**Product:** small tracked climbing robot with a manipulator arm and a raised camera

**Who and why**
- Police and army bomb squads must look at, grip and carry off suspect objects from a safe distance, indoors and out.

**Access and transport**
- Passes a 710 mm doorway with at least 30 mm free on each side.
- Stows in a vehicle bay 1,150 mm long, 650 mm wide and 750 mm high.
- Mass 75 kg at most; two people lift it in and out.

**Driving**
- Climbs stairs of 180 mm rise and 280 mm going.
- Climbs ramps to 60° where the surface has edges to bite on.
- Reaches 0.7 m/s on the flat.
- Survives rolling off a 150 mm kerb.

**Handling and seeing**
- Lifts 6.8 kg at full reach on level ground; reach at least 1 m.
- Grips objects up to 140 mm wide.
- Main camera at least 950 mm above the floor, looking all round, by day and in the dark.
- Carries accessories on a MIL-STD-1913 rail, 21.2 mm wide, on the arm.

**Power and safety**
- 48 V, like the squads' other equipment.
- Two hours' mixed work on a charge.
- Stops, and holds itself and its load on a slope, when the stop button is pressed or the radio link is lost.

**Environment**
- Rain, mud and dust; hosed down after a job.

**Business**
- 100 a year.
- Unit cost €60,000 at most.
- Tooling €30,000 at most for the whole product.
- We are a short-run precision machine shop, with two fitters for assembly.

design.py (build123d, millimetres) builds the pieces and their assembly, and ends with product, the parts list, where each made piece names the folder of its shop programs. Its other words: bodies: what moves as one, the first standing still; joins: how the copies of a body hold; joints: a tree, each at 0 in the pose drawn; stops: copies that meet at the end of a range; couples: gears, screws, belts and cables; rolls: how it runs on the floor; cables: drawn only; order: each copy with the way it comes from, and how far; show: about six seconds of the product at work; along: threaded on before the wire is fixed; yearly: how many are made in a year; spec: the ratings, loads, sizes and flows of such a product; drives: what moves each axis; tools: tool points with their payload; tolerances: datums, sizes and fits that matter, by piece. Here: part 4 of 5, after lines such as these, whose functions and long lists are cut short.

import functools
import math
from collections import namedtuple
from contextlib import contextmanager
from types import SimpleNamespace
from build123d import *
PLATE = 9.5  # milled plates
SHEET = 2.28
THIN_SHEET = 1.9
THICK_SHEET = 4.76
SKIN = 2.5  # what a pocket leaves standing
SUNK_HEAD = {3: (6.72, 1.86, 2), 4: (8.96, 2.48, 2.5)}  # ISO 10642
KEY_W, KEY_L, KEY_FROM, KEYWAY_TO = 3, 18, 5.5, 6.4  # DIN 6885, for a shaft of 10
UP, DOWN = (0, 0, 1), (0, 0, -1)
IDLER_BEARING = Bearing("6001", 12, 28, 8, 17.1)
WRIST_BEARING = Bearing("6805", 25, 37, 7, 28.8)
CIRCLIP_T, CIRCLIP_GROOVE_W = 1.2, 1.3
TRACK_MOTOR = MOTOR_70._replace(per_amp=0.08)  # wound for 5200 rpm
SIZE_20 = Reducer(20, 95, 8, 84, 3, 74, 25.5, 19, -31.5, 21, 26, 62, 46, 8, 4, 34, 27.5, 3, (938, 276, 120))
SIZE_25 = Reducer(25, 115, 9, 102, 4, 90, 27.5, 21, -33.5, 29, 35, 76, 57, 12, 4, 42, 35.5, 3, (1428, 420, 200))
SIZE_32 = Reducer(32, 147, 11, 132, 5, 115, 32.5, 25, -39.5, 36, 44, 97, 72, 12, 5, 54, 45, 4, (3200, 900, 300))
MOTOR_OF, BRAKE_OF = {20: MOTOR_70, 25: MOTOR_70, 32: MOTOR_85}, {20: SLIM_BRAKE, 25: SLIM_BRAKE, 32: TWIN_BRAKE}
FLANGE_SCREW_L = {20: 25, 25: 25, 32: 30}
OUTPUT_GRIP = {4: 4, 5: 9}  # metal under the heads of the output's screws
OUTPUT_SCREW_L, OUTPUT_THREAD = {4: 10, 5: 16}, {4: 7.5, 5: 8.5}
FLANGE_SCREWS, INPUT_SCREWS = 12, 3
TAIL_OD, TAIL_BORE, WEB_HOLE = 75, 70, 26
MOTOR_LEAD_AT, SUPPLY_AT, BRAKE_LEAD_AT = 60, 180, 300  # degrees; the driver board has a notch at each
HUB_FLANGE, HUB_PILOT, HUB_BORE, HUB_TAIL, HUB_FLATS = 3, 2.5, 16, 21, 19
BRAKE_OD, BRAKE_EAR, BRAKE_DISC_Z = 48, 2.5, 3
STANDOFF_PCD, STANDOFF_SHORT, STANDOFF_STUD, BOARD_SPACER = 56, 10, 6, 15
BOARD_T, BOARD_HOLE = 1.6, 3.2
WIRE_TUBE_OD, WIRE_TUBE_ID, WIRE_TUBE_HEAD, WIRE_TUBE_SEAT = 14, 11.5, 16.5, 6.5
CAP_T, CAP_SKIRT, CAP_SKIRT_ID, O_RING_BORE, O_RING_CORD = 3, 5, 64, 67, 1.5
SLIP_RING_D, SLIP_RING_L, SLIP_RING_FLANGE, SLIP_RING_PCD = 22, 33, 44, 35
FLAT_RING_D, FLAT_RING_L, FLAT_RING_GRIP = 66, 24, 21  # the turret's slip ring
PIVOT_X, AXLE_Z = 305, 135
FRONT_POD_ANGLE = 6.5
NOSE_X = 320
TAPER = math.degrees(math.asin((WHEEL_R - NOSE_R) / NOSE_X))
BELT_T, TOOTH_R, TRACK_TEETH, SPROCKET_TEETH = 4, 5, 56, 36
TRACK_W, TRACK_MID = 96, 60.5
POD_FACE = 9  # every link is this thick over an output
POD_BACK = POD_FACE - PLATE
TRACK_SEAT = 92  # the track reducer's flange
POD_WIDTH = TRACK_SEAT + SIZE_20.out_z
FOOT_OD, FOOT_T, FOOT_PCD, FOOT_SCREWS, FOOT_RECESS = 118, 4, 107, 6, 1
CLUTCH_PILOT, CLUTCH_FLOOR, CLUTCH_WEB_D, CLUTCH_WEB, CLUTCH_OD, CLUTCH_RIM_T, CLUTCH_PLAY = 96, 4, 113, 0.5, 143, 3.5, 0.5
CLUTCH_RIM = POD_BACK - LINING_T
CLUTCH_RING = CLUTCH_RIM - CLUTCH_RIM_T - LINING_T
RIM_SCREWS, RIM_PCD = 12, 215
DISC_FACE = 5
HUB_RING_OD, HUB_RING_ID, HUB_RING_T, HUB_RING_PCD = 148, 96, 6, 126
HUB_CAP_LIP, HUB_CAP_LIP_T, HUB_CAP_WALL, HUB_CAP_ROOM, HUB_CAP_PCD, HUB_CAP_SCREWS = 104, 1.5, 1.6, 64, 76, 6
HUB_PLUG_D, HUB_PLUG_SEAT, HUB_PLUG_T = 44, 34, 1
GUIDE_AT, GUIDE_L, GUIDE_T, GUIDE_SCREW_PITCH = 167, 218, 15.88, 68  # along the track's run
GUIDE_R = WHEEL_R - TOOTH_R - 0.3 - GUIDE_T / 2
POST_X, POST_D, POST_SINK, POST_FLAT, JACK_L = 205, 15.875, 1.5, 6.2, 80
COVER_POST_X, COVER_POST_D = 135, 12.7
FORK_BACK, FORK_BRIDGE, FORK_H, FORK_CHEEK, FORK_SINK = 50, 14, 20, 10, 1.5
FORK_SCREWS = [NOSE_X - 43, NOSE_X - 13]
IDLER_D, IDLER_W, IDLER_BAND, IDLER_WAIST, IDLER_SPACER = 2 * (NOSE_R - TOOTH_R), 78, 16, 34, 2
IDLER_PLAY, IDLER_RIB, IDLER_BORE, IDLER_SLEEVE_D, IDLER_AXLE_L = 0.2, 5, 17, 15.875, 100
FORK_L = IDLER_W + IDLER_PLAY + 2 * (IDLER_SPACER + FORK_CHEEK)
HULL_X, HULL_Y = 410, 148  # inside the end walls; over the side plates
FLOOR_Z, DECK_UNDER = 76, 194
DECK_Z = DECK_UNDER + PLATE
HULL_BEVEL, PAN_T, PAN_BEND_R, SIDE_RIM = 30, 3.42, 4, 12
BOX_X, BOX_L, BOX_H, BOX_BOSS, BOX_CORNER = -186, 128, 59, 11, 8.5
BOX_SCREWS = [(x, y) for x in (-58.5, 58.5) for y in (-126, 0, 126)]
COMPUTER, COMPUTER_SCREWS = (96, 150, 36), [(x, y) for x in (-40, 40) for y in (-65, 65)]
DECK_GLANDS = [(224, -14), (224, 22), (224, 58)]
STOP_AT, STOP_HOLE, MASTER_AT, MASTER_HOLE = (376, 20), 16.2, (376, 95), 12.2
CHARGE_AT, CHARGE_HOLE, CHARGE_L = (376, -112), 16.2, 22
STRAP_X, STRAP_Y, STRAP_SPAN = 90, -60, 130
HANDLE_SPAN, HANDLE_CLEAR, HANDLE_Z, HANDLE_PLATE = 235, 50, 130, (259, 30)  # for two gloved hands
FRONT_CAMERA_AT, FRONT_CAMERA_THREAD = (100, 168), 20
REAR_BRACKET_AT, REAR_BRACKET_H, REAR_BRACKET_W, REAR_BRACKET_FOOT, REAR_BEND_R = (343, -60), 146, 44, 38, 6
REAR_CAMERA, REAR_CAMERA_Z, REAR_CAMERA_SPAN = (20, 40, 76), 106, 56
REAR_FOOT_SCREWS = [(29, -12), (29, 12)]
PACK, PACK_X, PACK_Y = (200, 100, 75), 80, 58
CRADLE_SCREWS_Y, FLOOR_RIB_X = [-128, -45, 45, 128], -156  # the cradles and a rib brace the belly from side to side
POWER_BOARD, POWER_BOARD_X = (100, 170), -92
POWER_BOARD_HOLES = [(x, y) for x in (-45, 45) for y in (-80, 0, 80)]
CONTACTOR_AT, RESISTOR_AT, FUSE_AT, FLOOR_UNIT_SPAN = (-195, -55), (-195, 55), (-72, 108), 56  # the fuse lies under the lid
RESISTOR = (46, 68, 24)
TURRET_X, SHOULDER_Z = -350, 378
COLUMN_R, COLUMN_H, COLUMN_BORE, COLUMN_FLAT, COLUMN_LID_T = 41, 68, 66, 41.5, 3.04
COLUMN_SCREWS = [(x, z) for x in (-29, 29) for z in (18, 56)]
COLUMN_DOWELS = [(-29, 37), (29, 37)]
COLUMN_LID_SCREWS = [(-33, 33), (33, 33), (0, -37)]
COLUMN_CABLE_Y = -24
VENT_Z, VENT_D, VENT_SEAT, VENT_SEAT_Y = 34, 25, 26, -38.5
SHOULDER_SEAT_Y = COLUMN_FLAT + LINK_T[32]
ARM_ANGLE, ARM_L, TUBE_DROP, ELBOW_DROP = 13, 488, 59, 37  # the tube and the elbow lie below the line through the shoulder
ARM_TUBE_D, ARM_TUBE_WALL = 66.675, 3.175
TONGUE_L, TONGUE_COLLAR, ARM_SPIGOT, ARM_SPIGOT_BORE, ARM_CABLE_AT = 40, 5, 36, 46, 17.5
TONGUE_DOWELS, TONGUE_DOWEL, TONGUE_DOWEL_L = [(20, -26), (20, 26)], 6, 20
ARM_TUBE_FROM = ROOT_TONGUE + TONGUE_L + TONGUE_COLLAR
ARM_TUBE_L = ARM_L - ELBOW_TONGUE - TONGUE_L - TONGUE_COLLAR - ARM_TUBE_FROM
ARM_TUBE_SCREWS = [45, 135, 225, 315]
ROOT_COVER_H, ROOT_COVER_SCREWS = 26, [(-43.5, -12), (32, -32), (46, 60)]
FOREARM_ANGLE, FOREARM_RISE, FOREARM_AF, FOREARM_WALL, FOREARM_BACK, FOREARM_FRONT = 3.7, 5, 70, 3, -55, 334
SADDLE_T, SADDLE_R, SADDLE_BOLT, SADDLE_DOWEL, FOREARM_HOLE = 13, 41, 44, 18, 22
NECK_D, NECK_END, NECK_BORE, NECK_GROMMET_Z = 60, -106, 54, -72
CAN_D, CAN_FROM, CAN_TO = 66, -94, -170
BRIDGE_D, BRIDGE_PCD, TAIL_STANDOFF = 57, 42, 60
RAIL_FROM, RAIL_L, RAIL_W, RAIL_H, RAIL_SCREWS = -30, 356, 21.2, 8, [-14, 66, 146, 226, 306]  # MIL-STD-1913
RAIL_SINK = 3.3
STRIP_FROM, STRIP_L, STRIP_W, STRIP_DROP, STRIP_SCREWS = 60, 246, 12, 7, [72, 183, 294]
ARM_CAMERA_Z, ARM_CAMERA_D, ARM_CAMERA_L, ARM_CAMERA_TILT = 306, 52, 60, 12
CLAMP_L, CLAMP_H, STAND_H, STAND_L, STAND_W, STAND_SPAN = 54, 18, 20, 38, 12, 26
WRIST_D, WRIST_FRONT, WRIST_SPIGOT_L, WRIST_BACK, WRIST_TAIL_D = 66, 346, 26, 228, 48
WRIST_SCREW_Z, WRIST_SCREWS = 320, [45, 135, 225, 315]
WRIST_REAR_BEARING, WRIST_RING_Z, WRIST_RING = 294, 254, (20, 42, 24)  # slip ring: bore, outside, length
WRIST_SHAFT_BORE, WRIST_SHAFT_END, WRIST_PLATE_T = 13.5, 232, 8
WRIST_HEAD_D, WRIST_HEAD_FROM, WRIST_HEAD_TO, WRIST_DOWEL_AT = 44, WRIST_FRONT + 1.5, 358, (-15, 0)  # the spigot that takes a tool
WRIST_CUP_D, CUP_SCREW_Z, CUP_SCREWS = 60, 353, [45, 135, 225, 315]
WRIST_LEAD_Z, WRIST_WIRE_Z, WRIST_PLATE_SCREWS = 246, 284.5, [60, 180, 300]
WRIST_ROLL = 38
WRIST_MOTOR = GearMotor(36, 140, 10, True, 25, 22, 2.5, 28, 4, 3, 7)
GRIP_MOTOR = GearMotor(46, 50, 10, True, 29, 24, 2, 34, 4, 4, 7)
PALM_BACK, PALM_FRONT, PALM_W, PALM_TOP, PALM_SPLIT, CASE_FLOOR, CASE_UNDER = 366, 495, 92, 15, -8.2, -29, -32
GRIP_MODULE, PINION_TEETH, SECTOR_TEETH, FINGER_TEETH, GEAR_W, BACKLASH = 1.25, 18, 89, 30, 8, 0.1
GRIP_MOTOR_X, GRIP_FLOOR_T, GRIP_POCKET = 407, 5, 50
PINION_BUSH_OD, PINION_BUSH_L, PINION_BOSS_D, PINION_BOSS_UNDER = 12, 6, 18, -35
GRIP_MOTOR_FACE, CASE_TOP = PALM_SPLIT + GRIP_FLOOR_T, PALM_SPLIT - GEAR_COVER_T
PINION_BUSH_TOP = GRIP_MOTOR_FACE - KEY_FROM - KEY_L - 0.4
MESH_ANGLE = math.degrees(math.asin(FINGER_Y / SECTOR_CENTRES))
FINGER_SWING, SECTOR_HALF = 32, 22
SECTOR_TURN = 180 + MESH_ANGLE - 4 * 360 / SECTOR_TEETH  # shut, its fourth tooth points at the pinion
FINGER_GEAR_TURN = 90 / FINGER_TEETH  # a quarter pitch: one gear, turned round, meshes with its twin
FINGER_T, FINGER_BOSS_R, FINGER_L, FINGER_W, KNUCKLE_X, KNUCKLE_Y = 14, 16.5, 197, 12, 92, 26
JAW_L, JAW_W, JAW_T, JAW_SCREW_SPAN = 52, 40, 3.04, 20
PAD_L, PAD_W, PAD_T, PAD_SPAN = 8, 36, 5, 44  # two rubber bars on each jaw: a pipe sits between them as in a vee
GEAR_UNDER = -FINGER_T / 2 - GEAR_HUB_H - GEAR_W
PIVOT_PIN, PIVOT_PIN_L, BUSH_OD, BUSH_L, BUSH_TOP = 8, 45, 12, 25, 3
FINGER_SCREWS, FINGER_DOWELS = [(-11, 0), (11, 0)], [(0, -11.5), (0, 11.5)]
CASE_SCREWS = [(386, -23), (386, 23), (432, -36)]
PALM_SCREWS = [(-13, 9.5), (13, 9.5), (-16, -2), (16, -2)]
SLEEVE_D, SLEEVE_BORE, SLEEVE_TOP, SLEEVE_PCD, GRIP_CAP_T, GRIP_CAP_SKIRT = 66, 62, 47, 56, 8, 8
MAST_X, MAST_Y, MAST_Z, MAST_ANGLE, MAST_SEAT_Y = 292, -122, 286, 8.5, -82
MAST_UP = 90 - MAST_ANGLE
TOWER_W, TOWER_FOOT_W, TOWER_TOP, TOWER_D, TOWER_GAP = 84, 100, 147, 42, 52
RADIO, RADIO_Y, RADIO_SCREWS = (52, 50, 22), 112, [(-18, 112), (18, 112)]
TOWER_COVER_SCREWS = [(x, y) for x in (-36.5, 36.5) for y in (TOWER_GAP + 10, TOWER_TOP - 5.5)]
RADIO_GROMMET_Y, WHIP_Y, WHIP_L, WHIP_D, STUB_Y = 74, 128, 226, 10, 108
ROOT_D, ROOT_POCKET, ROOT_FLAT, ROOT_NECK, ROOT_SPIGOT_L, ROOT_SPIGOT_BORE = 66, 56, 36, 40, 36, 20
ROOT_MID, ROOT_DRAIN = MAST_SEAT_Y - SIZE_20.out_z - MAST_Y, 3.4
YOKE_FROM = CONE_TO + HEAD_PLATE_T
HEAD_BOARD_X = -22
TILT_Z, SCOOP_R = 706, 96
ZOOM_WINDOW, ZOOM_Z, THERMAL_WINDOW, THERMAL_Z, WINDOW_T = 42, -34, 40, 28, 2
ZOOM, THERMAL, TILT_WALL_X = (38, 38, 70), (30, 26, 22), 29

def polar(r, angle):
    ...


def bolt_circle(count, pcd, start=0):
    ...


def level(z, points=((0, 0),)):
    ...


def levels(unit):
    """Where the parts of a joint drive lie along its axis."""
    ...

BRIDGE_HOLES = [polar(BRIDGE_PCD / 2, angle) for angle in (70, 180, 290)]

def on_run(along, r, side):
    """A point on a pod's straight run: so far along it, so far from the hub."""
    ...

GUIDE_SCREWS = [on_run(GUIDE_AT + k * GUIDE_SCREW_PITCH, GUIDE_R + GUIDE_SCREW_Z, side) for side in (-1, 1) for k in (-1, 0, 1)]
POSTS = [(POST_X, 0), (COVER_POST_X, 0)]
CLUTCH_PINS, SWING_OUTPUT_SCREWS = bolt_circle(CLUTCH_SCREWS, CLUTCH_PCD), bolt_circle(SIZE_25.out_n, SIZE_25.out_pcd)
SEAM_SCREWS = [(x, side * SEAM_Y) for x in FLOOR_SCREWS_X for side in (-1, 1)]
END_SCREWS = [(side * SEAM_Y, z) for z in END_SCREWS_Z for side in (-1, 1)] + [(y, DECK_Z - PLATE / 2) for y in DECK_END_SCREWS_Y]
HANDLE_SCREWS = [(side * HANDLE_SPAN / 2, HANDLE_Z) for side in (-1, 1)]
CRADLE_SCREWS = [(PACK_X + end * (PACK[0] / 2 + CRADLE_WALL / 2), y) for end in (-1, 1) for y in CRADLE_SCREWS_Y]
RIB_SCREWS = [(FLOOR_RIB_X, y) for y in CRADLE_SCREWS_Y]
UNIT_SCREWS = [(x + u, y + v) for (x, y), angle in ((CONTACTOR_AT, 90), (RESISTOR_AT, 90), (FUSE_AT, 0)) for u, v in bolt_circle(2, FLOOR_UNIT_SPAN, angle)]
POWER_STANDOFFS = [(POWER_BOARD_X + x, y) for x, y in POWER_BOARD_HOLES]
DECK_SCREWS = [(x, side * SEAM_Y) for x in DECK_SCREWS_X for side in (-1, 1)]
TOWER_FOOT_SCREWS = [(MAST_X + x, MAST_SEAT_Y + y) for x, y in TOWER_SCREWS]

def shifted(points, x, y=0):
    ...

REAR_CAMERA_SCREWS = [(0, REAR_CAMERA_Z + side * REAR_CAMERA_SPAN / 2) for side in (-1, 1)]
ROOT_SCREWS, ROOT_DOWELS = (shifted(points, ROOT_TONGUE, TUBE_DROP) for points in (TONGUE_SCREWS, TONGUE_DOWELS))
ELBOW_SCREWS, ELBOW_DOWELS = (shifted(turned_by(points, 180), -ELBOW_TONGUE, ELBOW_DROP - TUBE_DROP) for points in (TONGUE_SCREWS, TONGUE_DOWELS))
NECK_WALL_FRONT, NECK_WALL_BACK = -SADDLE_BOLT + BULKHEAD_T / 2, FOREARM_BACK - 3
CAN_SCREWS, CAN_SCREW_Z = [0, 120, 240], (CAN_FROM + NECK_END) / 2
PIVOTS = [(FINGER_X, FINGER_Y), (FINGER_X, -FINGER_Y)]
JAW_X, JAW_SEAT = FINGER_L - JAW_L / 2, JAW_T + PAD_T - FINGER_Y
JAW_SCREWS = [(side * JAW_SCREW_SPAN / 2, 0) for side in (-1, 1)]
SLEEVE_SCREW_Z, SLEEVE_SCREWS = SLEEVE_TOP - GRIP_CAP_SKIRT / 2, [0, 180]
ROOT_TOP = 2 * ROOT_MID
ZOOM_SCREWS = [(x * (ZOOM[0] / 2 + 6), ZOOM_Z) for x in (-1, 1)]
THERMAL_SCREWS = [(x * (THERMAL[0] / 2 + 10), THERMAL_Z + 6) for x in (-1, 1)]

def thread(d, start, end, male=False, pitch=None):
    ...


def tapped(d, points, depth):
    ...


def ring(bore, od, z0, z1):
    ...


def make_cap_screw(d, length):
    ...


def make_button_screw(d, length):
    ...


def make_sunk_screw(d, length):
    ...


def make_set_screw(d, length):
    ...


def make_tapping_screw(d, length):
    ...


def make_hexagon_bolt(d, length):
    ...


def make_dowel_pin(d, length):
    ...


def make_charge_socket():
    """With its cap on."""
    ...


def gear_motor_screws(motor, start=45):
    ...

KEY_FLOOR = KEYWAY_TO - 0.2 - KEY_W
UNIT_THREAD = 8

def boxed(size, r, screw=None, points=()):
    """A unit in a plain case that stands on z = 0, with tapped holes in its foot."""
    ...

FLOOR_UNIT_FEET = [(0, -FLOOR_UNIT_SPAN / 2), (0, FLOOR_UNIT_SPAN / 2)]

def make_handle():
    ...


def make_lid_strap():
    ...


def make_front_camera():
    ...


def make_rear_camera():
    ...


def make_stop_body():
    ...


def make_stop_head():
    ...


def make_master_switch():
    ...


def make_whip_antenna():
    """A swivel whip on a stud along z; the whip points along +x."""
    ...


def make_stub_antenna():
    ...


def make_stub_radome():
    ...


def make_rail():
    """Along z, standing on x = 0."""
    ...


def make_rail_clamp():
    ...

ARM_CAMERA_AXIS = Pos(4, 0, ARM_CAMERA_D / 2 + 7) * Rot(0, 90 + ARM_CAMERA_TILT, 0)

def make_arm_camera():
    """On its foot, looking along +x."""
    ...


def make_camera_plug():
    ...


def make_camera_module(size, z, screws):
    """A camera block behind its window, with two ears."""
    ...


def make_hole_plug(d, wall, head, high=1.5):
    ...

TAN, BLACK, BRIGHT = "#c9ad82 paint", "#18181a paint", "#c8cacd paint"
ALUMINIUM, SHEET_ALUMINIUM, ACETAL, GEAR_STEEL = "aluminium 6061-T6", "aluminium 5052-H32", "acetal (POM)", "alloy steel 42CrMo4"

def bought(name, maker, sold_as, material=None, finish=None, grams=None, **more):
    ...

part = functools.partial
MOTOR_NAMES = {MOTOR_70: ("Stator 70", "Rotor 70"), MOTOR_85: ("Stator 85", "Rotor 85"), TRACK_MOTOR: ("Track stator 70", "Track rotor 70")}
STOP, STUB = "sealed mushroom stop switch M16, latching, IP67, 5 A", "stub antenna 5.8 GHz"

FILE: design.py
bought("Brake resistor", part(boxed, RESISTOR, 3, 4, FLOOR_UNIT_FEET), "aluminium-housed resistor 8.2 ohm 100 W, 500 W for 5 s", ALUMINIUM, "aluminium", 115,
       threads=tapped(4, level(0, FLOOR_UNIT_FEET), UNIT_THREAD))
bought("Charge socket", make_charge_socket, "sealed panel socket M16 with cap, 2 poles, 63 V 5 A", "PA6 and brass", "black plastic", 16, threads=[thread(16, (0, 0, 0), (0, 0, -10), True, 1)])
bought("Computer", part(boxed, COMPUTER, 4, 4, COMPUTER_SCREWS), "fanless computer 12 V 15 W, with CAN, five single-pair Ethernet ports and inertial sensor", ALUMINIUM, "dark grey paint", 480,
       threads=tapped(4, level(0, COMPUTER_SCREWS), UNIT_THREAD))
bought("Radio", part(boxed, RADIO, 6, 3, shifted(RADIO_SCREWS, 0, -RADIO_Y)), "mesh radio module 12 V 8 W, single-pair Ethernet", ALUMINIUM, "dark grey paint", 110, threads=tapped(3, level(0, shifted(RADIO_SCREWS, 0, -RADIO_Y)), UNIT_THREAD))
bought("Whip antenna", make_whip_antenna, "swivel whip antenna 2.4 GHz", "TPE", "#4a4038 plastic", 35, threads=[thread(6, (0, 0, 0), (0, 0, -8), True)])
bought("Stub antenna", make_stub_antenna, STUB, "brass", "#6b4a32 plastic", 15, threads=[thread(6, (0, 0, 0), (0, 0, -8), True)])
bought("Stub antenna radome", make_stub_radome, STUB, "ABS", "white plastic", 4)
bought("Stop button", make_stop_body, STOP, "PA6", "black plastic", 10, threads=[thread(16, (0, 0, 0), (0, 0, -10), True, 1)])
bought("Stop button head", make_stop_head, STOP, "PA6", "red plastic", 6)
bought("Master switch", make_master_switch, "sealed toggle switch M12, on-off, 10 A", "PA6 and brass", "nickel", 26, threads=[thread(12, (0, 0, 0), (0, 0, 12), True, 1)])
bought("Front camera", make_front_camera, "bulkhead drive camera M20 with lamps, 12 V 3 W, single-pair Ethernet", ALUMINIUM, BLACK, 45, threads=[thread(FRONT_CAMERA_THREAD, (0, 0, 0), (0, 0, -24), True, 1)])

bought("Rear camera", make_rear_camera, "sealed drive camera with lamp, 12 V 3 W, single-pair Ethernet", ALUMINIUM, BRIGHT, 90, threads=tapped(4, [(x * REAR_CAMERA_SPAN / 2, 0, 0) for x in (-1, 1)], UNIT_THREAD))
bought("Arm camera", make_arm_camera, "sealed bullet camera 52 mm, 12 V 3 W, single-pair Ethernet", ALUMINIUM, "white paint", 150, threads=tapped(4, [(x * STAND_SPAN / 2, 0, 0) for x in (-1, 1)], 7))
bought("Arm camera plug", make_camera_plug, "moulded M12 cable plug with boot", "TPU", "#5a5346 plastic", 18)
bought("Zoom camera", part(make_camera_module, ZOOM, ZOOM_Z, ZOOM_SCREWS), "zoom block camera 12 V 3 W, with a two-channel encoder, single-pair Ethernet", ALUMINIUM, "#30343c paint", 130)
bought("Thermal camera", part(make_camera_module, THERMAL, THERMAL_Z, THERMAL_SCREWS), "thermal camera core 12 V 1 W", ALUMINIUM, BLACK, 35)
bought("Zoom window", part(ring, 0, ZOOM_WINDOW, 0, WINDOW_T), "coated glass window 42 x 2", "glass", "#59606b plastic", 7)
bought("Thermal window", part(ring, 0, THERMAL_WINDOW, 0, WINDOW_T), "germanium window 40 x 2", "glass", "#85806a plastic", 13)
bought("Handle", make_handle, "bow handle 235 mm, 50 clear, M6", ALUMINIUM, BLACK, 140, threads=tapped(6, [(x, 0, 0) for x, _ in HANDLE_SCREWS], 12))
bought("Lid strap", make_lid_strap, "low strap handle 130 mm, M4", "TPE on a steel core", "black plastic", 30, threads=tapped(4, [(x * STRAP_SPAN / 2, 0, 0) for x in (-1, 1)], 6.5))
bought("Rail", make_rail, "accessory rail MIL-STD-1913, 356 mm", ALUMINIUM, TAN)
bought("Rail clamp", make_rail_clamp, "quick-release clamp for a MIL-STD-1913 rail", ALUMINIUM, BLACK, 55)
bought("Elbow plug", part(make_hole_plug, FOREARM_HOLE, FOREARM_WALL, FOREARM_HOLE + 4), "snap-in blanking plug 22", "rubber EPDM", "#4a3f33 plastic")
bought("Mast plug", part(make_hole_plug, ROOT_POCKET, 6, ROOT_POCKET + 4), "ribbed plug for a bore of 56", "rubber EPDM", "#c9ad82 plastic")
bought("Hub plug", part(make_hole_plug, HUB_PLUG_SEAT, HUB_CAP_WALL, HUB_PLUG_D, HUB_PLUG_T), "snap-in blanking plug 34", "rubber EPDM", "#a9a68e plastic")

# Screws in metal carry a locking patch. Cap screws are of class 12.9, zinc-flake coated, as the reducers ask; button screws are stainless.
FASTENERS = {"Cap screw": (make_cap_screw, "ISO4762 M"), "Button screw": (make_button_screw, "ISO7380 M"), "Tan screw": (make_button_screw, "ISO7380 M"),
             "Sunk screw": (make_sunk_screw, "ISO10642 M"), "Set screw": (make_set_screw, "ISO4026 M"), "Tapping screw": (make_tapping_screw, "TAPPING "),
             "Jack bolt": (make_hexagon_bolt, "ISO4017 M"), "Dowel pin": (make_dowel_pin, "ISO2338 ")}
SEALING_SCREWS = {"Sealing screw": (make_button_screw, "button", False), "Sunk sealing screw": (make_sunk_screw, "countersunk", True)}


def fastener(kind, d, length):
    """Its name, once it is in the list."""
    if kind in SEALING_SCREWS:
        maker, head, neck = SEALING_SCREWS[kind]
        bought(name := f"{kind} M{d}x{length}", part(maker, d, length), f"self-sealing {head} screw M{d} x {length}, with an O-ring in a groove under its head",
               "stainless steel 304", "stainless steel", threads=[thread(d, (0, 0, -neck * SUNK_HEAD[d][1]), (0, 0, -length), True)])
        return name
    maker, standard = FASTENERS[kind]
    name = f"{kind} {'M' * standard.endswith('M')}{d}x{length}"
    bought(name, part(maker, d, length), f"{standard}{d}x{length}", finish={"Tan screw": TAN, "Sunk screw": "blackened steel", "Cap screw": "zinc steel"}.get(kind, "stainless steel"))
    return name


# ================================================================ putting it together
PLACES, BODIES, JOINS, JOINTS, COUPLES, DRIVES, STOPS, CABLES, ORDER = {}, {"hull": []}, [], [], [], [], [], [], [[]]
WORLD, FLIP, X, Y = Location(), Rot(180, 0, 0), (1, 0, 0), (0, 1, 0)
MINUS_X, MINUS_Y = (-1, 0, 0), (0, -1, 0)


def frame(at, z=UP, x=None):
    return Location(Plane(at, x_dir=x, z_dir=z))


def point(place, *at):
    return [round(v, 4) for v in (place * Pos(*at)).position] if at else [round(v, 4) for v in place.position]


def way(place, direction=UP):
    return [round(v, 6) for v in (place * Pos(*direction)).position - place.position]


def put(body, piece, place):
    """Adds a copy to a body, and gives the copy's name."""
    PLACES.setdefault(piece, []).append(place)
    BODIES.setdefault(body, []).append(name := f"{piece}-{len(PLACES[piece])}")
    return name


def step(copies, place=WORLD, side=UP, travel=60):
    """The next step of assembly; the first of a group only lays its piece down."""
    ORDER[-1].append({"put": list(copies), "from": way(place, side), "travel": travel} if ORDER[-1] else {"put": list(copies)})


def fit(body, piece, place, side=UP, travel=60, **joins):
    """Adds a copy that comes from that side of its own place; glue=, press= or clamp= name what it is joined to."""
    name = put(body, piece, place)
    step([name], place, side, travel)
    JOINS.extend([name, other, how] for how, other in joins.items())
    return name


def fit_all(body, piece, places, side=UP, travel=30, **joins):
    """The same for several copies; those that come from one side go in one step."""
    names, sides = [put(body, piece, place) for place in places], {}
    for name, place in zip(names, places):
        sides.setdefault(tuple(round(v, 4) for v in way(place, side)), (place, []))[1].append(name)
        JOINS.extend([name, other, how] for how, other in joins.items())
    for place, copies in sides.values():
        step(copies, place, side, travel)
    return names


def seal(copy, *others):
    JOINS.extend([other, copy, "glue"] for other in others)  # a film of flange sealant, which carries no load and parts again for service


def screws(body, kind, d, length, place, points, heads=UP, travel=None, sealed_in=None):
    """sealed_in: the piece that their heads are bedded on with sealant."""
    names = fit_all(body, fastener(kind, d, length), [place * frame(at, heads) for at in points], travel=travel or length + 2)
    if sealed_in:
        seal(sealed_in, *names)
    return names


def key(body, shaft):
    fit(body, f"Key {KEY_L}", shaft * Pos(KEY_FLOOR + KEY_W / 2, 0, KEY_FROM), X, 5)


def radial(place, r, z, angles):
    return [place * frame((*polar(r, angle), z), (*polar(1, angle), 0)) for angle in angles]


def radial_screws(body, kind, d, length, place, r, z, angles):
    return fit_all(body, fastener(kind, d, length), radial(place, r, z, angles), travel=length + 2)


def bearing(b, place, side, inner_body, outer_body, seat=None, how="press"):
    inner, outer = put(inner_body, f"Bearing {b.name} inner ring", place), put(outer_body, f"Bearing {b.name} outer ring", place)
    step([inner, outer], place, side)
    JOINS.extend([[outer, seat, how]] if seat else [])
    return inner, outer


def bearing_pair(b, place, levels, side, shaft, shaft_body, housing, housing_body):
    """The first bearing is pressed on the shaft by its inner ring, the second into the housing by its outer ring.
    Then the housing slides on, and the two other rings are bonded: no force goes through the balls."""
    first = bearing(b, place * Pos(0, 0, levels[0]), side, shaft_body, housing_body)
    with group(housing.lower(), place, side):
        case = fit(housing_body, housing, place)
        second = bearing(b, place * Pos(0, 0, levels[1]), side, shaft_body, housing_body, case)
    JOINS.extend([[first[0], shaft, "press"], [first[1], case, "glue"], [second[0], shaft, "glue"]])
    return case


@contextmanager
def group(name, place=WORLD, side=UP, travel=150, lowered=0):
    """What is fitted inside the block is built aside, and then put in as one; it may first be lowered beside its place."""
    ORDER.append([])
    yield
    steps = ORDER.pop()
    ORDER[-1].append({"group": name, "steps": steps})
    way_in = {"path": [[travel * v for v in way(place, side)], [0, 0, lowered]]} if lowered else {"from": way(place, side), "travel": travel}
    ORDER[-1].append({"put": [f"@{name}"], **(way_in if any("put" in s for s in ORDER[-1]) else {})})


ARM_LIFTED, ARM_OPENED, MAST_RAISED = {"shoulder": 100}, {"shoulder": 70, "elbow": 80}, {"mast": MAST_UP}
UNFOLD_FIRST = {"elbow": ARM_LIFTED, "wrist": ARM_OPENED, "grip": ARM_OPENED, "pan": MAST_RAISED, "tilt": MAST_RAISED}


def hinge(name, on, moves, place, span=None, axis=UP):
    JOINTS.append({"name": name, "type": "hinge", "on": on, "moves": moves, "at": point(place), "axis": way(place, axis), **({"range": span} if span else {}),
                   **({"after": UNFOLD_FIRST[name]} if name in UNFOLD_FIRST else {})})


def drive(joint, by, rated, peak, speed, brake=False):
    DRIVES.append({"joint": joint, "by": by, "rated": rated, "peak": peak, "speed": speed, "brake": brake})


# kind of reducer: its sizes, ratio, motor housing, rotor hub and wire tube
JOINT_KITS = {"Swing": (SIZE_25, 160, "Swing motor housing", "Swing rotor hub", "Swing wire tube"),
              "Shoulder": (SIZE_32, 160, "Shoulder motor housing", "Shoulder rotor hub", "Shoulder wire tube"),
              "Mast": (SIZE_20, 160, "Mast motor housing", "Track rotor hub", "Mast wire tube"),
              "Track": (SIZE_20, 80, "Track motor housing", "Track rotor hub", None)}
SEATS = {}  # joint: the body that carries its drive, the drive's seat, and its levels


def joint_drive(name, kind, on, moves, seat, plate, turn, span, ratings, axis=UP):
    """Reducer, motor with its Hall sensors, brake and driver of one joint, from the seat of the reducer's flange; plate is the link that carries them."""
    unit, ratio, housing, hub, _ = JOINT_KITS[kind]
    (stator_name, rotor_name), brake = MOTOR_NAMES[TRACK_MOTOR if kind == "Track" else MOTOR_OF[unit.size]], BRAKE_OF[unit.size]
    z, spins, rear = levels(unit), f"{name} rotor", seat * FLIP
    stack, standoffs = seat * Pos(0, 0, z.stack_end), bolt_circle(3, STANDOFF_PCD)

    def motor_housing_with_stator():
        case = fit(on, housing, seat)
        if kind != "Track":
            fit_all(on, "Grommet", radial(seat, TAIL_OD / 2, z.grommet, [SUPPLY_AT]), snap=case)
        return case, fit(on, stator_name, stack, glue=case)

    if kind == "Track":
        case, stator = motor_housing_with_stator()
    with group(f"{name} reducer", seat):
        gearing = [put(on, f"{kind} reducer housing", seat), put(moves, f"{kind} reducer output", seat * Rot(0, 0, turn)), put(spins, f"{kind} reducer input", seat)]
        step(gearing)
        shaft = fit(spins, hub, seat, DOWN)
        screws(spins, "Cap screw", unit.in_screw, {3: 6, 4: 8}[unit.in_screw], seat, level(unit.in_z - HUB_FLANGE, bolt_circle(INPUT_SCREWS, unit.in_pcd)), DOWN)
        rotor = fit(spins, rotor_name, stack, DOWN, glue=shaft)
    if kind != "Track":
        with group(f"{name} motor housing", seat, DOWN, 100):
            case, stator = motor_housing_with_stator()
    screws(on, "Cap screw", unit.screw, 16 if kind == "Track" else FLANGE_SCREW_L[unit.size], seat, level(unit.flange, bolt_circle(FLANGE_SCREWS, unit.pcd)),
           sealed_in=gearing[0] if (kind, on) == ("Swing", "hull") else None)
    seal(case, plate)
    seal(gearing[0], case if kind == "Track" else plate)
    step([put(on, brake.name, rear * Pos(0, 0, -z.brake)), put(spins, f"{brake.name} disc", rear * Pos(0, 0, -z.brake))], rear, UP, 40)
    fit_all(on, f"Standoff M3x{brake.standoff}", [rear * Pos(x, y, BRAKE_EAR - z.brake) for x, y in standoffs], travel=40)
    fit(on, "Joint driver board", rear * Pos(0, 0, -z.board), travel=30)
    if kind == "Track":
        screws(on, "Cap screw", 3, 6, rear, level(BOARD_T - z.board, standoffs))
    else:
        fit_all(on, f"Standoff M3x{STANDOFF_SHORT}", [rear * Pos(x, y, BOARD_T - z.board) for x, y in standoffs])
    SEATS[name] = on, seat, z
    hinge(name, on, moves, seat * Pos(0, 0, unit.out_z), span, axis)
    hinge(spins, on, spins, seat, axis=axis)
    COUPLES.append({"follows": spins, "drive": name, "ratio": -ratio, "between": [gearing[2], gearing[1]], "unit": True})
    drive(name, [stator, rotor], *ratings, brake=True)
    return seat * Pos(0, 0, unit.out_z) * Rot(0, 0, turn)


def close_joint(name, kind, on, moves, seat, output, link, slip_ring=None, clutch=False):
    """The screws of the link or its clutch on the output, the wire tube with its encoder ring, and the cap.
    That ring and the slip ring's rotor are set with a weak compound: they pull off for a change of the driver board."""
    unit, z, rear = JOINT_KITS[kind][0], levels(JOINT_KITS[kind][0]), seat * FLIP
    screws(moves, "Sunk screw" if clutch else "Cap screw", unit.out_screw, OUTPUT_SCREW_L[unit.out_screw], output,
           level(CLUTCH_FLOOR if clutch else OUTPUT_GRIP[unit.out_screw], bolt_circle(unit.out_n, unit.out_pcd)))
    tube = fit(moves, JOINT_KITS[kind][4], seat, travel=200, glue=link)
    if not clutch:  # a pod's wire tube ends inside the sealed track drive
        fit(moves, "Tube grommet", output * Pos(0, 0, WIRE_TUBE_SEAT + 1.5), press=tube)
    fit(moves, "Output magnet ring", rear * Pos(0, 0, -z.output_ring), travel=20, glue=tube)
    end = rear * Pos(0, 0, -z.cap)
    if slip_ring:
        cap = fit(on, "Slip ring cap", end, travel=20)
    else:
        with group(f"{name} cap", end, UP, 20):
            cap = fit(on, "Motor cap", end)
            ORDER[-1].append({"put": [put(on, "O-ring", end * Pos(0, 0, -2.5))], "from": way(end, DOWN), "travel": 10})
    screws(on, "Sunk screw", 3, 8, end, level(CAP_T, bolt_circle(3, STANDOFF_PCD)), sealed_in=None if slip_ring else cap)
    if slip_ring:
        step(parts := [put(on, slip_ring, end * Pos(0, 0, CAP_T)), put(moves, f"{slip_ring} rotor", end * Pos(0, 0, CAP_T))], end, UP, 20)
        JOINS.append([parts[1], tube, "glue"])
        length, grip, pcd = (6, 2.5, SLIP_RING_PCD) if slip_ring == "Slip ring" else (25, FLAT_RING_GRIP, STANDOFF_PCD)
        screws(on, "Cap screw", 3, length, end, level(CAP_T + grip, bolt_circle(3, pcd, 60)))


CORNERS = {f"{which} {hand}": (end, side) for side, hand in ((-1, "left"), (1, "right")) for end, which in ((-1, "front"), (1, "rear"))}
WHEELS = []


def build_pod(corner, side_plate):
    end, side = CORNERS[corner]
    swing, pod, wheel, idler = f"{corner} swing", f"{corner} pod", f"{corner} wheel", f"{corner} idler"
    seat = frame((end * PIVOT_X, side * HULL_Y, AXLE_Z), (0, side, 0), (end, 0, 0))
    outward = UP if side > 0 else DOWN
    lift = DOWN if end * side > 0 else UP
    at = joint_drive(swing, "Swing", "hull", pod, seat, side_plate, end * side * (TAPER if end > 0 else FRONT_POD_ANGLE), None, (67, 176, 120), lift)
    with group(f"{corner} clutch", at):
        plate = fit(pod, "Pod plate", at)
        fit(pod, "Clutch lining", at * Pos(0, 0, CLUTCH_RIM), DOWN, glue=plate)
        fit(pod, "Clutch disc", at, DOWN)
        with group(f"{corner} clutch ring", at, DOWN):
            clamp = fit(pod, "Clutch ring", at * Pos(0, 0, CLUTCH_RING))
            fit(pod, "Clutch lining", at * Pos(0, 0, CLUTCH_RING), glue=clamp)
        fit_all(pod, "Disc spring stack", [at * Pos(x, y, POD_FACE) for x, y in CLUTCH_PINS])
        fit_all(pod, "Shoulder screw", [at * Pos(x, y, CLUTCH_RING) for x, y in CLUTCH_PINS], travel=35)
    close_joint(swing, "Swing", "hull", pod, seat, at, plate, "Slip ring", clutch=True)
    with group(f"{corner} track drive", at):
        hub = joint_drive(f"{corner} track", "Track", pod, wheel, at * Pos(0, 0, TRACK_SEAT), plate, 0, None, (42, 74, 390), outward)  # 0.75 N m x 80 x 0.7; a rear track needs 33 N m on 60 degrees
    screws(pod, "Cap screw", 4, 10, at, level(POD_FACE - FOOT_RECESS + FOOT_T, bolt_circle(FOOT_SCREWS, FOOT_PCD, 30)))
    with group(f"{corner} idler", at):
        fork = at * Pos(NOSE_X, 0, POD_FACE - FORK_SINK)
        roller = fork * Pos(0, 0, FORK_L / 2)
        fit(pod, "Idler fork", fork)
        with group(f"{corner} roller", roller, X, 80):
            drum = fit(idler, "Idler roller", roller)
            ends = [roller * Pos(0, 0, IDLER_W / 2), roller * FLIP * Pos(0, 0, IDLER_W / 2)]
            fit(pod, "Idler sleeve", roller, travel=80)
            for place in ends:
                bearing(IDLER_BEARING, place * Pos(0, 0, -IDLER_BEARING.width), UP, pod, idler, drum)
        fit_all(pod, "Idler spacer", ends, X, 60)
        fit(pod, "Idler axle", roller * Pos(0, 0, -IDLER_AXLE_L / 2), travel=120)
        screws(pod, "Set screw", 4, 6, fork, [(IDLER_BEARING.bore / 2 + 5.99, 0, FORK_L - FORK_CHEEK / 2)], X)
    hinge(idler, pod, idler, roller, axis=outward)
    screws(pod, "Button screw", 5, 16, at, [(x, 0, POD_BACK) for x in FORK_SCREWS], DOWN)
    with group(f"{corner} tensioner", at):
        fit(pod, "Tension post", at * Pos(POST_X, 0, 0))
        screws(pod, "Jack bolt", 6, JACK_L, at, [(NOSE_X - FORK_BACK - JACK_L, 0, TRACK_MID)], MINUS_X)
        fit(pod, "Lock nut", at * frame((POST_X + POST_FLAT, 0, TRACK_MID), X, UP), travel=JACK_L)
    fit(pod, "Cover post", at * Pos(COVER_POST_X, 0, 0))
    screws(pod, "Button screw", 5, 16, at, level(POD_BACK, POSTS), DOWN)
    for run in (-1, 1):
        fit(pod, "Track guide", at * Pos(*on_run(GUIDE_AT, GUIDE_R, run), (POD_FACE + POD_WIDTH) / 2) * Rot(0, 0, -run * TAPER) * Rot(-run * 90, 0, 0), (0, -run, 0), 120)
    screws(pod, "Tan screw", 4, 20, at, level(POD_BACK, GUIDE_SCREWS), DOWN)
    with group(f"{corner} wheel", hub):  # the track is laid round it on the bench, with its horns in the channel
        sprocket, _ = fit(wheel, "Sprocket", hub), fit(wheel, "Wheel disc", hub)
        screws(wheel, "Button screw", 4, 10, hub, level(DISC_FACE, bolt_circle(RIM_SCREWS, RIM_PCD, 180 / SPROCKET_TEETH)))
        with group(f"{corner} track", at, travel=120):
            cords = fit(pod, "Track cords", at * Pos(0, 0, TRACK_MID))
            track = fit(pod, "Track", at * Pos(0, 0, TRACK_MID), travel=120, overmould=cords)
    screws(wheel, "Cap screw", 4, 10, hub, level(DISC_FACE, bolt_circle(SIZE_20.out_n, SIZE_20.out_pcd)))
    face = hub * Pos(0, 0, DISC_FACE)
    cap = fit(wheel, "Hub cap", face)
    fit(wheel, "Hub ring", face)
    screws(wheel, "Sunk screw", 3, 10, face, level(HUB_RING_T, bolt_circle(4, HUB_RING_PCD, 45) + bolt_circle(HUB_CAP_SCREWS, HUB_CAP_PCD)))
    fit(wheel, "Hub plug", face * Pos(0, 0, HUB_RING_T), snap=cap)
    fit(pod, "Pod cover", at * Pos(0, 0, POD_WIDTH))
    screws(pod, "Tan screw", 4, 12, at, level(POD_WIDTH + THIN_SHEET, GUIDE_SCREWS))
    screws(pod, "Tan screw", 5, 12, at, level(POD_WIDTH + THIN_SHEET, POSTS))
    COUPLES.append({"follows": idler, "drive": f"{corner} track", "between": [drum, sprocket], "belt": track})
    WHEELS.append([f"{corner} track", sprocket])


PAN = "Belly pan-1"


def from_below(d, points):
    screws("hull", "Sunk sealing screw", d, 10, WORLD, level(FLOOR_Z - PAN_T, points), DOWN)


def build_floor():
    """The pan comes off downward as a tray, with contactor and power board; that also opens the way to the swing and turret drivers."""
    fit("hull", "Belly pan", WORLD)
    for end in (-1, 1):
        handle = fit("hull", "Handle", frame((end * (HULL_X + PAN_T), 0, HANDLE_Z), (end, 0, 0), Y))
        seal(PAN, handle)
        fit("hull", "Handle plate", frame((end * HULL_X, 0, HANDLE_Z), (-end, 0, 0), Y))
        screws("hull", "Button screw", 6, 16, WORLD, [(end * (HULL_X - THICK_SHEET), y, z) for y, z in HANDLE_SCREWS], (-end, 0, 0))
        fit("hull", "Battery cradle", Pos(PACK_X + end * PACK[0] / 2, 0, FLOOR_Z) * Rot(0, 0, 90 - 90 * end))
    seal(PAN, fit("hull", "Front camera", frame((-HULL_X - PAN_T, *FRONT_CAMERA_AT), MINUS_X)))
    fit("hull", "Front camera nut", frame((-HULL_X, *FRONT_CAMERA_AT), X))
    fit("hull", "Floor rib", Pos(FLOOR_RIB_X, 0, FLOOR_Z))
    from_below(4, CRADLE_SCREWS + RIB_SCREWS)
    fit("hull", "Contactor", Pos(*CONTACTOR_AT, FLOOR_Z))
    fit("hull", "Brake resistor", Pos(*RESISTOR_AT, FLOOR_Z))  # the pan is its heat sink
    fit("hull", "Main fuse", Pos(*FUSE_AT, FLOOR_Z) * Rot(0, 0, 90))
    fit("hull", "Battery post", Pos(PACK_X, 0, FLOOR_Z))
    from_below(4, UNIT_SCREWS + [(PACK_X, 0)])
    fit_all("hull", "Board spacer", [Pos(x, y, FLOOR_Z) for x, y in POWER_STANDOFFS])
    from_below(3, POWER_STANDOFFS)
    fit("hull", "Power board", POWER)
    screws("hull", "Cap screw", 3, 6, POWER, level(BOARD_T, POWER_BOARD_HOLES))


def build_sides():
    for side, hand in ((-1, "left"), (1, "right")):
        with group(f"{hand} side", WORLD, (0, side, 0), 200):
            plate = fit("hull", "Side plate", frame((0, side * HULL_Y, 0), (0, side, 0), (-side, 0, 0)))
            build_pod(f"front {hand}", plate)
            build_pod(f"rear {hand}", plate)
        seal(PAN, plate)
    from_below(4, SEAM_SCREWS)


POWER, DECK = Pos(POWER_BOARD_X, 0, FLOOR_Z + BOARD_SPACER), Pos(0, 0, DECK_Z)
TURRET = Pos(TURRET_X, 0, DECK_Z)
COLUMN = TURRET * Pos(0, 0, SIZE_25.out_z)
SHOULDER = frame((TURRET_X, SHOULDER_SEAT_Y, SHOULDER_Z), Y, UP)
UPPER_ARM = SHOULDER * Pos(0, 0, SIZE_32.out_z) * Rot(0, 0, 90 - ARM_ANGLE)
ARM_TUBE = UPPER_ARM * frame((ARM_TUBE_FROM, TUBE_DROP, POD_BACK), X, UP)
ELBOW = UPPER_ARM * Pos(ARM_L, ELBOW_DROP, POD_BACK - PLATE) * FLIP
ELBOW_TURN = 180 - FOREARM_ANGLE - ARM_ANGLE
SADDLE = ELBOW * Pos(0, 0, SIZE_25.out_z) * Rot(0, 0, ELBOW_TURN)
FOREARM = SADDLE * frame((0, -FOREARM_RISE, SADDLE_T + FOREARM_AF / 2), X, MINUS_Y)
WRIST = FOREARM * Rot(0, 0, -WRIST_ROLL)
HAND = WRIST * frame((0, 0, 0), X, UP)
ARM_CAMERA = FOREARM * frame((FOREARM_AF / 2 + CLAMP_H + STAND_H, 0, ARM_CAMERA_Z), X, UP)
TAIL_POSTS = FOREARM * frame((0, 0, NECK_WALL_BACK - TAIL_STANDOFF), DOWN, MINUS_X)
TAIL_BOARD = TAIL_POSTS * Pos(0, 0, BOARD_T) * FLIP  # its sockets look toward the neck
TOWER = frame((MAST_X, MAST_SEAT_Y, MAST_Z), MINUS_Y, X)
MAST_ROOT = TOWER * Pos(0, 0, SIZE_20.out_z) * Rot(0, 0, 180 - MAST_ANGLE)
MAST = MAST_ROOT * frame((0, 0, ROOT_MID), X, MINUS_Y)
HEAD_BOARD = MAST * Pos(HEAD_BOARD_X, 0, YOKE_FROM + STANDOFF_SHORT)
CAMERA = MAST * Pos(0, 0, TILT_Z)
REAR_BRACKET = DECK * Pos(*REAR_BRACKET_AT, 0)


def build_deck():
    with group("deck"):
        deck = fit("hull", "Deck", DECK)
        fit("hull", "Computer", DECK * Pos(BOX_X, 0, 0))
        screws("hull", "Cap screw", 4, 8, DECK, level(-SKIN, shifted(COMPUTER_SCREWS, BOX_X)), DOWN)
        seal(deck, fit("hull", "Deck box", DECK * Pos(BOX_X, 0, 0)))
        screws("hull", "Cap screw", 4, 12, DECK, level(-SKIN, shifted(BOX_SCREWS, BOX_X)), DOWN)
        fit_all("hull", "Gland", [DECK * Pos(x, y, 0) for x, y in DECK_GLANDS])
        step([put("hull", name, DECK * Pos(*STOP_AT, 0)) for name in ("Stop button", "Stop button head")])
        fit("hull", "Stop button nut", DECK * Pos(*STOP_AT, -SKIN) * FLIP)
        seal(deck, fit("hull", "Charge socket", DECK * Pos(*CHARGE_AT, 0)))
        fit("hull", "Charge socket nut", DECK * Pos(*CHARGE_AT, -SKIN) * FLIP)
        fit("hull", "Master switch", DECK * Pos(*MASTER_AT, -SKIN), DOWN)
        fit("hull", "Master switch nut", DECK * Pos(*MASTER_AT, 0))
        joint_drive("turret", "Swing", "hull", "turret", TURRET * Rot(0, 0, 180), deck, 180, None, (67, 176, 30))
        column = fit("turret", "Turret column", COLUMN)
        close_joint("turret", "Swing", "hull", "turret", TURRET * Rot(0, 0, 180), COLUMN, column, "Turret slip ring")
        fit("turret", "Vent", COLUMN * frame((0, VENT_SEAT_Y, VENT_Z), MINUS_Y), travel=10)
        with group("tower"):
            build_tower()
        screws("hull", "Cap screw", 6, 20, DECK, level(-PLATE, TOWER_FOOT_SCREWS), DOWN)
        with group("rear camera"):
            fit("hull", "Rear camera bracket", REAR_BRACKET)
            fit("hull", "Rear camera", REAR_BRACKET * frame((THICK_SHEET, 0, REAR_CAMERA_Z), X, UP))
            screws("hull", "Tan screw", 4, 10, REAR_BRACKET, [(0, y, z) for y, z in REAR_CAMERA_SCREWS], MINUS_X)
        screws("hull", "Button screw", 4, 10, REAR_BRACKET, level(THICK_SHEET, REAR_FOOT_SCREWS))
    seal(deck, PAN, "Side plate-1", "Side plate-2", "Tower-1")
    screws("hull", "Tan screw", 4, 16, DECK, level(0, DECK_SCREWS), travel=50)
    for end in (-1, 1):
        screws("hull", "Tan screw", 4, 10, WORLD, [(end * (HULL_X + PAN_T), y, z) for y, z in END_SCREWS], (end, 0, 0), sealed_in=PAN)


def build_tower():
    tower = fit("hull", "Tower", TOWER)
    joint_drive("mast", "Mast", "hull", "mast", TOWER, tower, 180 - MAST_ANGLE, [0, 90], (40, 92, 30), DOWN)
    close_joint("mast", "Mast", "hull", "mast", TOWER, MAST_ROOT, root := fit("mast", "Mast root", MAST_ROOT))
    fit("mast", "Mast plug", MAST_ROOT * Pos(0, 0, ROOT_TOP), press=root)
    with group("radio", TOWER, DOWN):
        cover = fit("hull", "Tower cover", TOWER * Pos(0, 0, -TOWER_D - SHEET))
        fit("hull", "Radio", TOWER * Pos(0, RADIO_Y, -TOWER_D))
        screws("hull", "Button screw", 3, 8, TOWER, level(-TOWER_D - SHEET, RADIO_SCREWS), DOWN)
        fit("hull", "Grommet", TOWER * Pos(0, RADIO_GROMMET_Y, -TOWER_D - SHEET) * FLIP, snap=cover)
    seal(tower, cover)
    screws("hull", "Button screw", 3, 8, TOWER, level(-TOWER_D - SHEET, TOWER_COVER_SCREWS), DOWN)
    fit("hull", "Whip antenna", TOWER * frame((TOWER_W / 2, WHIP_Y, -TOWER_D / 2), X, Y))
    stub = TOWER * frame((-TOWER_W / 2, STUB_Y, -TOWER_D / 2), MINUS_X)
    step([put("hull", name, stub) for name in ("Stub antenna", "Stub antenna radome")], stub)


def build_upper_arm():
    top, root_end, elbow_end = COLUMN * Pos(0, 0, COLUMN_H), ARM_TUBE * Rot(0, 180, 0), ARM_TUBE * Pos(0, 0, ARM_TUBE_L)
    seal("Turret column-1", lid := fit("turret", "Column lid", top))
    screws("turret", "Button screw", 3, 8, top, level(COLUMN_LID_T, COLUMN_LID_SCREWS))
    fit("turret", "Grommet", top * Pos(0, COLUMN_CABLE_Y, COLUMN_LID_T), snap=lid)
    fit_all("turret", fastener("Dowel pin", 6, 20), [COLUMN * frame((x, COLUMN_FLAT - 10, z), Y) for x, z in COLUMN_DOWELS], press="Turret column-1")
    with group("shoulder", SHOULDER, UP, 12, lowered=300):
        plate = fit("turret", "Shoulder plate", SHOULDER)
        joint_drive("shoulder", "Shoulder", "turret", "upper arm", SHOULDER, plate, 90 - ARM_ANGLE, [0, 210], (134, 372, 24), DOWN)
        close_joint("shoulder", "Shoulder", "turret", "upper arm", SHOULDER, UPPER_ARM, fit("upper arm", "Root plate", UPPER_ARM))
    screws("turret", "Cap screw", 6, 25, COLUMN, [(x, SHOULDER_SEAT_Y, z) for x, z in COLUMN_SCREWS], Y)
    with group("upper arm", UPPER_ARM, DOWN, PLATE + 1, lowered=300):
        tube = fit("upper arm", "Arm tube", ARM_TUBE)
        for piece, place in (("Shoulder tube end", root_end), ("Elbow tube end", elbow_end)):
            end = fit("upper arm", piece, place, glue=tube)
            dowels = [place * frame((TONGUE_DOWEL_L - PLATE, across, TONGUE_COLLAR + TONGUE_L - along), MINUS_X) for along, across in TONGUE_DOWELS]
            fit_all("upper arm", fastener("Dowel pin", TONGUE_DOWEL, TONGUE_DOWEL_L), dowels, press=end)
        fit("upper arm", "Grommet", elbow_end * Pos(ARM_CABLE_AT, 0, TONGUE_COLLAR + TONGUE_L), press=end)
        for z in (ARM_SPIGOT / 2, ARM_TUBE_L - ARM_SPIGOT / 2):
            radial_screws("upper arm", "Tan screw", 5, 10, ARM_TUBE, ARM_TUBE_D / 2, z, ARM_TUBE_SCREWS)
        with group("elbow", ELBOW, UP, PLATE + 1, lowered=300):
            plate = fit("upper arm", "Elbow plate", ELBOW)
            joint_drive("elbow", "Swing", "upper arm", "forearm", ELBOW, plate, ELBOW_TURN, [0, 300], (67, 176, 30), DOWN)
            close_joint("elbow", "Swing", "upper arm", "forearm", ELBOW, SADDLE, saddle := fit("forearm", "Elbow saddle", SADDLE))
            fit_all("forearm", fastener("Dowel pin", 5, 10), [SADDLE * Pos(x, -FOREARM_RISE, SADDLE_T - 7) for x in (-SADDLE_DOWEL, SADDLE_DOWEL)], press=saddle)
        screws("upper arm", "Button screw", 8, 20, ELBOW, level(0, ELBOW_SCREWS))
    screws("upper arm", "Button screw", 8, 20, UPPER_ARM, level(POD_FACE, ROOT_SCREWS))
    fit("upper arm", "Grommet", root_end * Pos(-ARM_CABLE_AT, 0, TONGUE_COLLAR), travel=10, press="Shoulder tube end-1")
    fit("upper arm", "Root cover", UPPER_ARM * Pos(0, 0, POD_FACE))
    screws("upper arm", "Cap screw", 4, 20, UPPER_ARM, level(POD_FACE + 12, ROOT_COVER_SCREWS))


def build_finger(body, place, flipped):
    """place: the pivot. The second finger is the first one turned over."""
    own = place * FLIP if flipped else place
    jaw = own * frame((JAW_X, JAW_SEAT, 0), MINUS_Y, X)
    with group(body, HAND, DOWN, 50):
        finger, plate = fit(body, "Finger", own), fit(body, "Jaw plate", jaw)
        screws(body, "Sunk screw", 3, 8, jaw, level(JAW_T, JAW_SCREWS))
        fit_all(body, "Finger pad", [jaw * Pos(side * PAD_SPAN / 2, 0, JAW_T) for side in (-1, 1)], glue=plate)
        fit(body, "Finger bush", place * Pos(0, 0, BUSH_TOP - BUSH_L), DOWN, press=finger)
        fit_all(body, fastener("Dowel pin", 4, 20 if flipped else 28), [place * Pos(x, y, GEAR_UNDER - GEAR_W * (not flipped)) for x, y in FINGER_DOWELS], DOWN, press=finger)
        fit(body, "Finger O-ring", place * Pos(0, 0, (PALM_SPLIT - FINGER_T / 2) / 2), DOWN, 30)

def build_finger_gears(body, place, flipped):
    """They go on under the cover; the second finger's gear is turned round."""
    lowest = GEAR_UNDER - GEAR_W * (not flipped)
    gear = fit(body, "Finger gear", place * Pos(0, 0, GEAR_UNDER) * Rot(0, 0, FINGER_GEAR_TURN + 180 * flipped), DOWN)
    sector = None if flipped else fit(body, "Grip sector", place * Pos(0, 0, lowest) * Rot(0, 0, SECTOR_TURN), DOWN)
    screws(body, "Button screw", 4, 20 if flipped else 30, place, level(lowest, FINGER_SCREWS), DOWN)
    return gear, sector


def build_hand():
    face = HAND * Pos(GRIP_MOTOR_X, 0, GRIP_MOTOR_FACE) * FLIP
    centre, shaft = HAND * Pos(GRIP_MOTOR_X, 0, 0), face * Rot(0, 0, 180 / PINION_TEETH - MESH_ANGLE)
    palm = fit("hand", "Palm", HAND)
    seal(palm, sleeve := fit("hand", "Grip motor sleeve", centre))
    screws("hand", "Cap screw", 3, 8, centre, level(PALM_TOP + 3, bolt_circle(3, SLEEVE_PCD)))
    step(motor := [put("hand", "Grip motor", face), put("grip pinion", "Grip motor shaft", shaft)], HAND, UP, 90)
    screws("hand", "Cap screw", 4, 10, face, level(GRIP_FLOOR_T, gear_motor_screws(GRIP_MOTOR)))
    key("grip pinion", shaft)
    pinion = fit("grip pinion", "Grip pinion", shaft * Pos(0, 0, KEY_FROM), glue=motor[1])
    seal(sleeve, fit("hand", "Grip motor cap", centre))
    radial_screws("hand", "Button screw", 3, 6, centre, SLEEVE_D / 2, SLEEVE_SCREW_Z, SLEEVE_SCREWS)
    pivots = [HAND * Pos(x, y, 0) for x, y in PIVOTS]
    fit_all("hand", fastener("Dowel pin", PIVOT_PIN, PIVOT_PIN_L), [place * Pos(0, 0, PALM_TOP - PIVOT_PIN_L) for place in pivots], travel=50, press=palm)
    build_finger("second finger", pivots[1], True)
    build_finger("first finger", pivots[0], False)
    cover = fit("hand", "Gear cover", HAND, DOWN)
    second, _ = build_finger_gears("second finger", pivots[1], True)
    first, sector = build_finger_gears("first finger", pivots[0], False)
    with group("gear case", HAND, DOWN, 60):
        case = fit("hand", "Gear case", HAND)
        fit("hand", "Pinion bush", centre * Pos(0, 0, PINION_BUSH_TOP - PINION_BUSH_L), press=case)
    seal(cover, palm, case)
    screws("hand", "Cap screw", 4, 30, HAND, level(CASE_UNDER, CASE_SCREWS), DOWN)
    seal(palm, fit("hand", "Wrist cup", WRIST, DOWN))
    screws("hand", "Sunk screw", 4, 16, HAND, [(WRIST_HEAD_TO, y, z) for y, z in PALM_SCREWS], MINUS_X)
    STOPS.append({"joint": "grip", "at": FINGER_SWING, "between": [sector, case]})
    hinge("grip", "hand", "first finger", pivots[0], [0, FINGER_SWING])
    hinge("second finger", "hand", "second finger", pivots[1])
    hinge("grip pinion", "hand", "grip pinion", centre)
    COUPLES.append({"follows": "second finger", "drive": "grip", "ratio": -1, "between": [second, first]})
    COUPLES.append({"follows": "grip pinion", "drive": "grip", "ratio": -SECTOR_TEETH / PINION_TEETH, "between": [pinion, sector]})
    drive("grip", motor, 28, 56, 10, brake=True)


def build_wrist():
    shaft = fit("hand", "Wrist shaft", WRIST)
    fit("hand", fastener("Dowel pin", 4, 10), WRIST * Pos(*WRIST_DOWEL_AT, WRIST_HEAD_TO - 6), press=shaft)
    housing = bearing_pair(WRIST_BEARING, FOREARM, (WRIST_FRONT - WRIST_BEARING.width, WRIST_REAR_BEARING), DOWN, shaft, "hand", "Wrist housing", "forearm")
    fit("hand", "Circlip 25", WRIST * Pos(0, 0, WRIST_REAR_BEARING - CIRCLIP_T), DOWN, 70, snap=shaft)
    place = FOREARM * Pos(0, 0, WRIST_RING_Z)
    step(slip_ring := [put("forearm", "Wrist slip ring", place), put("hand", "Wrist slip ring rotor", place)], place, DOWN)
    JOINS.extend([[slip_ring[0], housing, "glue"], [slip_ring[1], shaft, "glue"]])
    face = FOREARM * Pos(0, 0, WRIST_BACK)
    with group("wrist motor", FOREARM, DOWN, 40):
        step(motor := [put("forearm", "Wrist motor", face), put("hand", "Wrist motor shaft", face * Rot(0, 0, -WRIST_ROLL))])
        key("hand", face * Rot(0, 0, -WRIST_ROLL))
        fit("forearm", "Wrist motor plate", face)
        screws("forearm", "Cap screw", 3, 12, face, level(WRIST_PLATE_T, gear_motor_screws(WRIST_MOTOR)))
    radial_screws("forearm", "Button screw", 3, 6, face, WRIST_TAIL_D / 2, WRIST_PLATE_T / 2, WRIST_PLATE_SCREWS)
    JOINS.append([motor[1], shaft, "glue"])  # a weak compound against fretting; the key carries the torque
    hinge("wrist", "forearm", "hand", FOREARM * Pos(0, 0, WRIST_FRONT))
    drive("wrist", motor, 5, 10, 120, brake=True)
    return housing


def build_forearm():
    flat = FOREARM_AF / 2
    with group("forearm", SADDLE, UP, 4, lowered=300):
        tube = fit("forearm", "Forearm", FOREARM)
        fit("forearm", "Forearm bulkhead", FOREARM * Pos(0, 0, SADDLE_BOLT), DOWN, 120)
        with group("wrist", FOREARM, UP, 260):
            seal(tube, build_wrist())
        radial_screws("forearm", "Tan screw", 4, 10, FOREARM, flat, WRIST_SCREW_Z, WRIST_SCREWS)
        fit("forearm", "Forearm strip", FOREARM * frame((-STRIP_DROP, -flat, 0), MINUS_Y, UP))
        screws("forearm", "Button screw", 3, 5, FOREARM, [(-STRIP_DROP, -flat - THIN_SHEET, z) for z in STRIP_SCREWS], MINUS_Y)
        rail = fit("forearm", "Rail", FOREARM * Pos(flat, 0, 0), X)
        screws("forearm", "Cap screw", 3, 8, FOREARM, [(flat + RAIL_H - RAIL_SINK, 0, z) for z in RAIL_SCREWS], X)
        with group("arm camera", FOREARM, DOWN, 400):
            camera = fit("forearm", "Arm camera", ARM_CAMERA)
            fit("forearm", "Camera stand", ARM_CAMERA * Pos(0, 0, -STAND_H), DOWN)
            fit("forearm", "Rail clamp", FOREARM * Pos(flat, 0, ARM_CAMERA_Z), MINUS_X, clamp=rail)
            screws("forearm", "Cap screw", 4, 30, ARM_CAMERA, [(x * STAND_SPAN / 2, 0, RAIL_H + 5 - CLAMP_H - STAND_H) for x in (-1, 1)], DOWN)
            fit("forearm", "Arm camera plug", ARM_CAMERA * ARM_CAMERA_AXIS, DOWN, press=camera)  # held by its M12 coupling nut
        with group("neck", FOREARM, DOWN):
            neck = fit("forearm", "Forearm neck", FOREARM)
            fit_all("forearm", f"Standoff M3x{TAIL_STANDOFF}", [TAIL_POSTS * Pos(x, y, -TAIL_STANDOFF) for x, y in BRIDGE_HOLES], travel=70)
            fit_all("forearm", "Grommet", radial(FOREARM, NECK_D / 2, NECK_GROMMET_Z, [180]), snap=neck)
    seal(tube, neck, "Elbow saddle-1")
    screws("forearm", "Tan screw", 8, 80, FOREARM, [(0, -flat, z) for z in (-SADDLE_BOLT, SADDLE_BOLT)], MINUS_Y, sealed_in=tube)
    fit_all("forearm", "Elbow plug", radial(FOREARM, flat, 0, [270]), snap=tube)
    with group("gripper", FOREARM, UP, 30):
        build_hand()
    seal("Wrist shaft-1", "Wrist cup-1")
    radial_screws("hand", "Button screw", 4, 16, WRIST, WRIST_CUP_D / 2, CUP_SCREW_Z, CUP_SCREWS)
    fit("forearm", "Bridge board", TAIL_BOARD, DOWN)  # board and can go on last, when the leads are there to plug in
    screws("forearm", "Cap screw", 3, 6, TAIL_POSTS, level(BOARD_T, BRIDGE_HOLES))
    seal(neck, fit("forearm", "Tail can", FOREARM, DOWN, 30))
    radial_screws("forearm", "Button screw", 3, 6, FOREARM, CAN_D / 2, CAN_SCREW_Z, CAN_SCREWS)
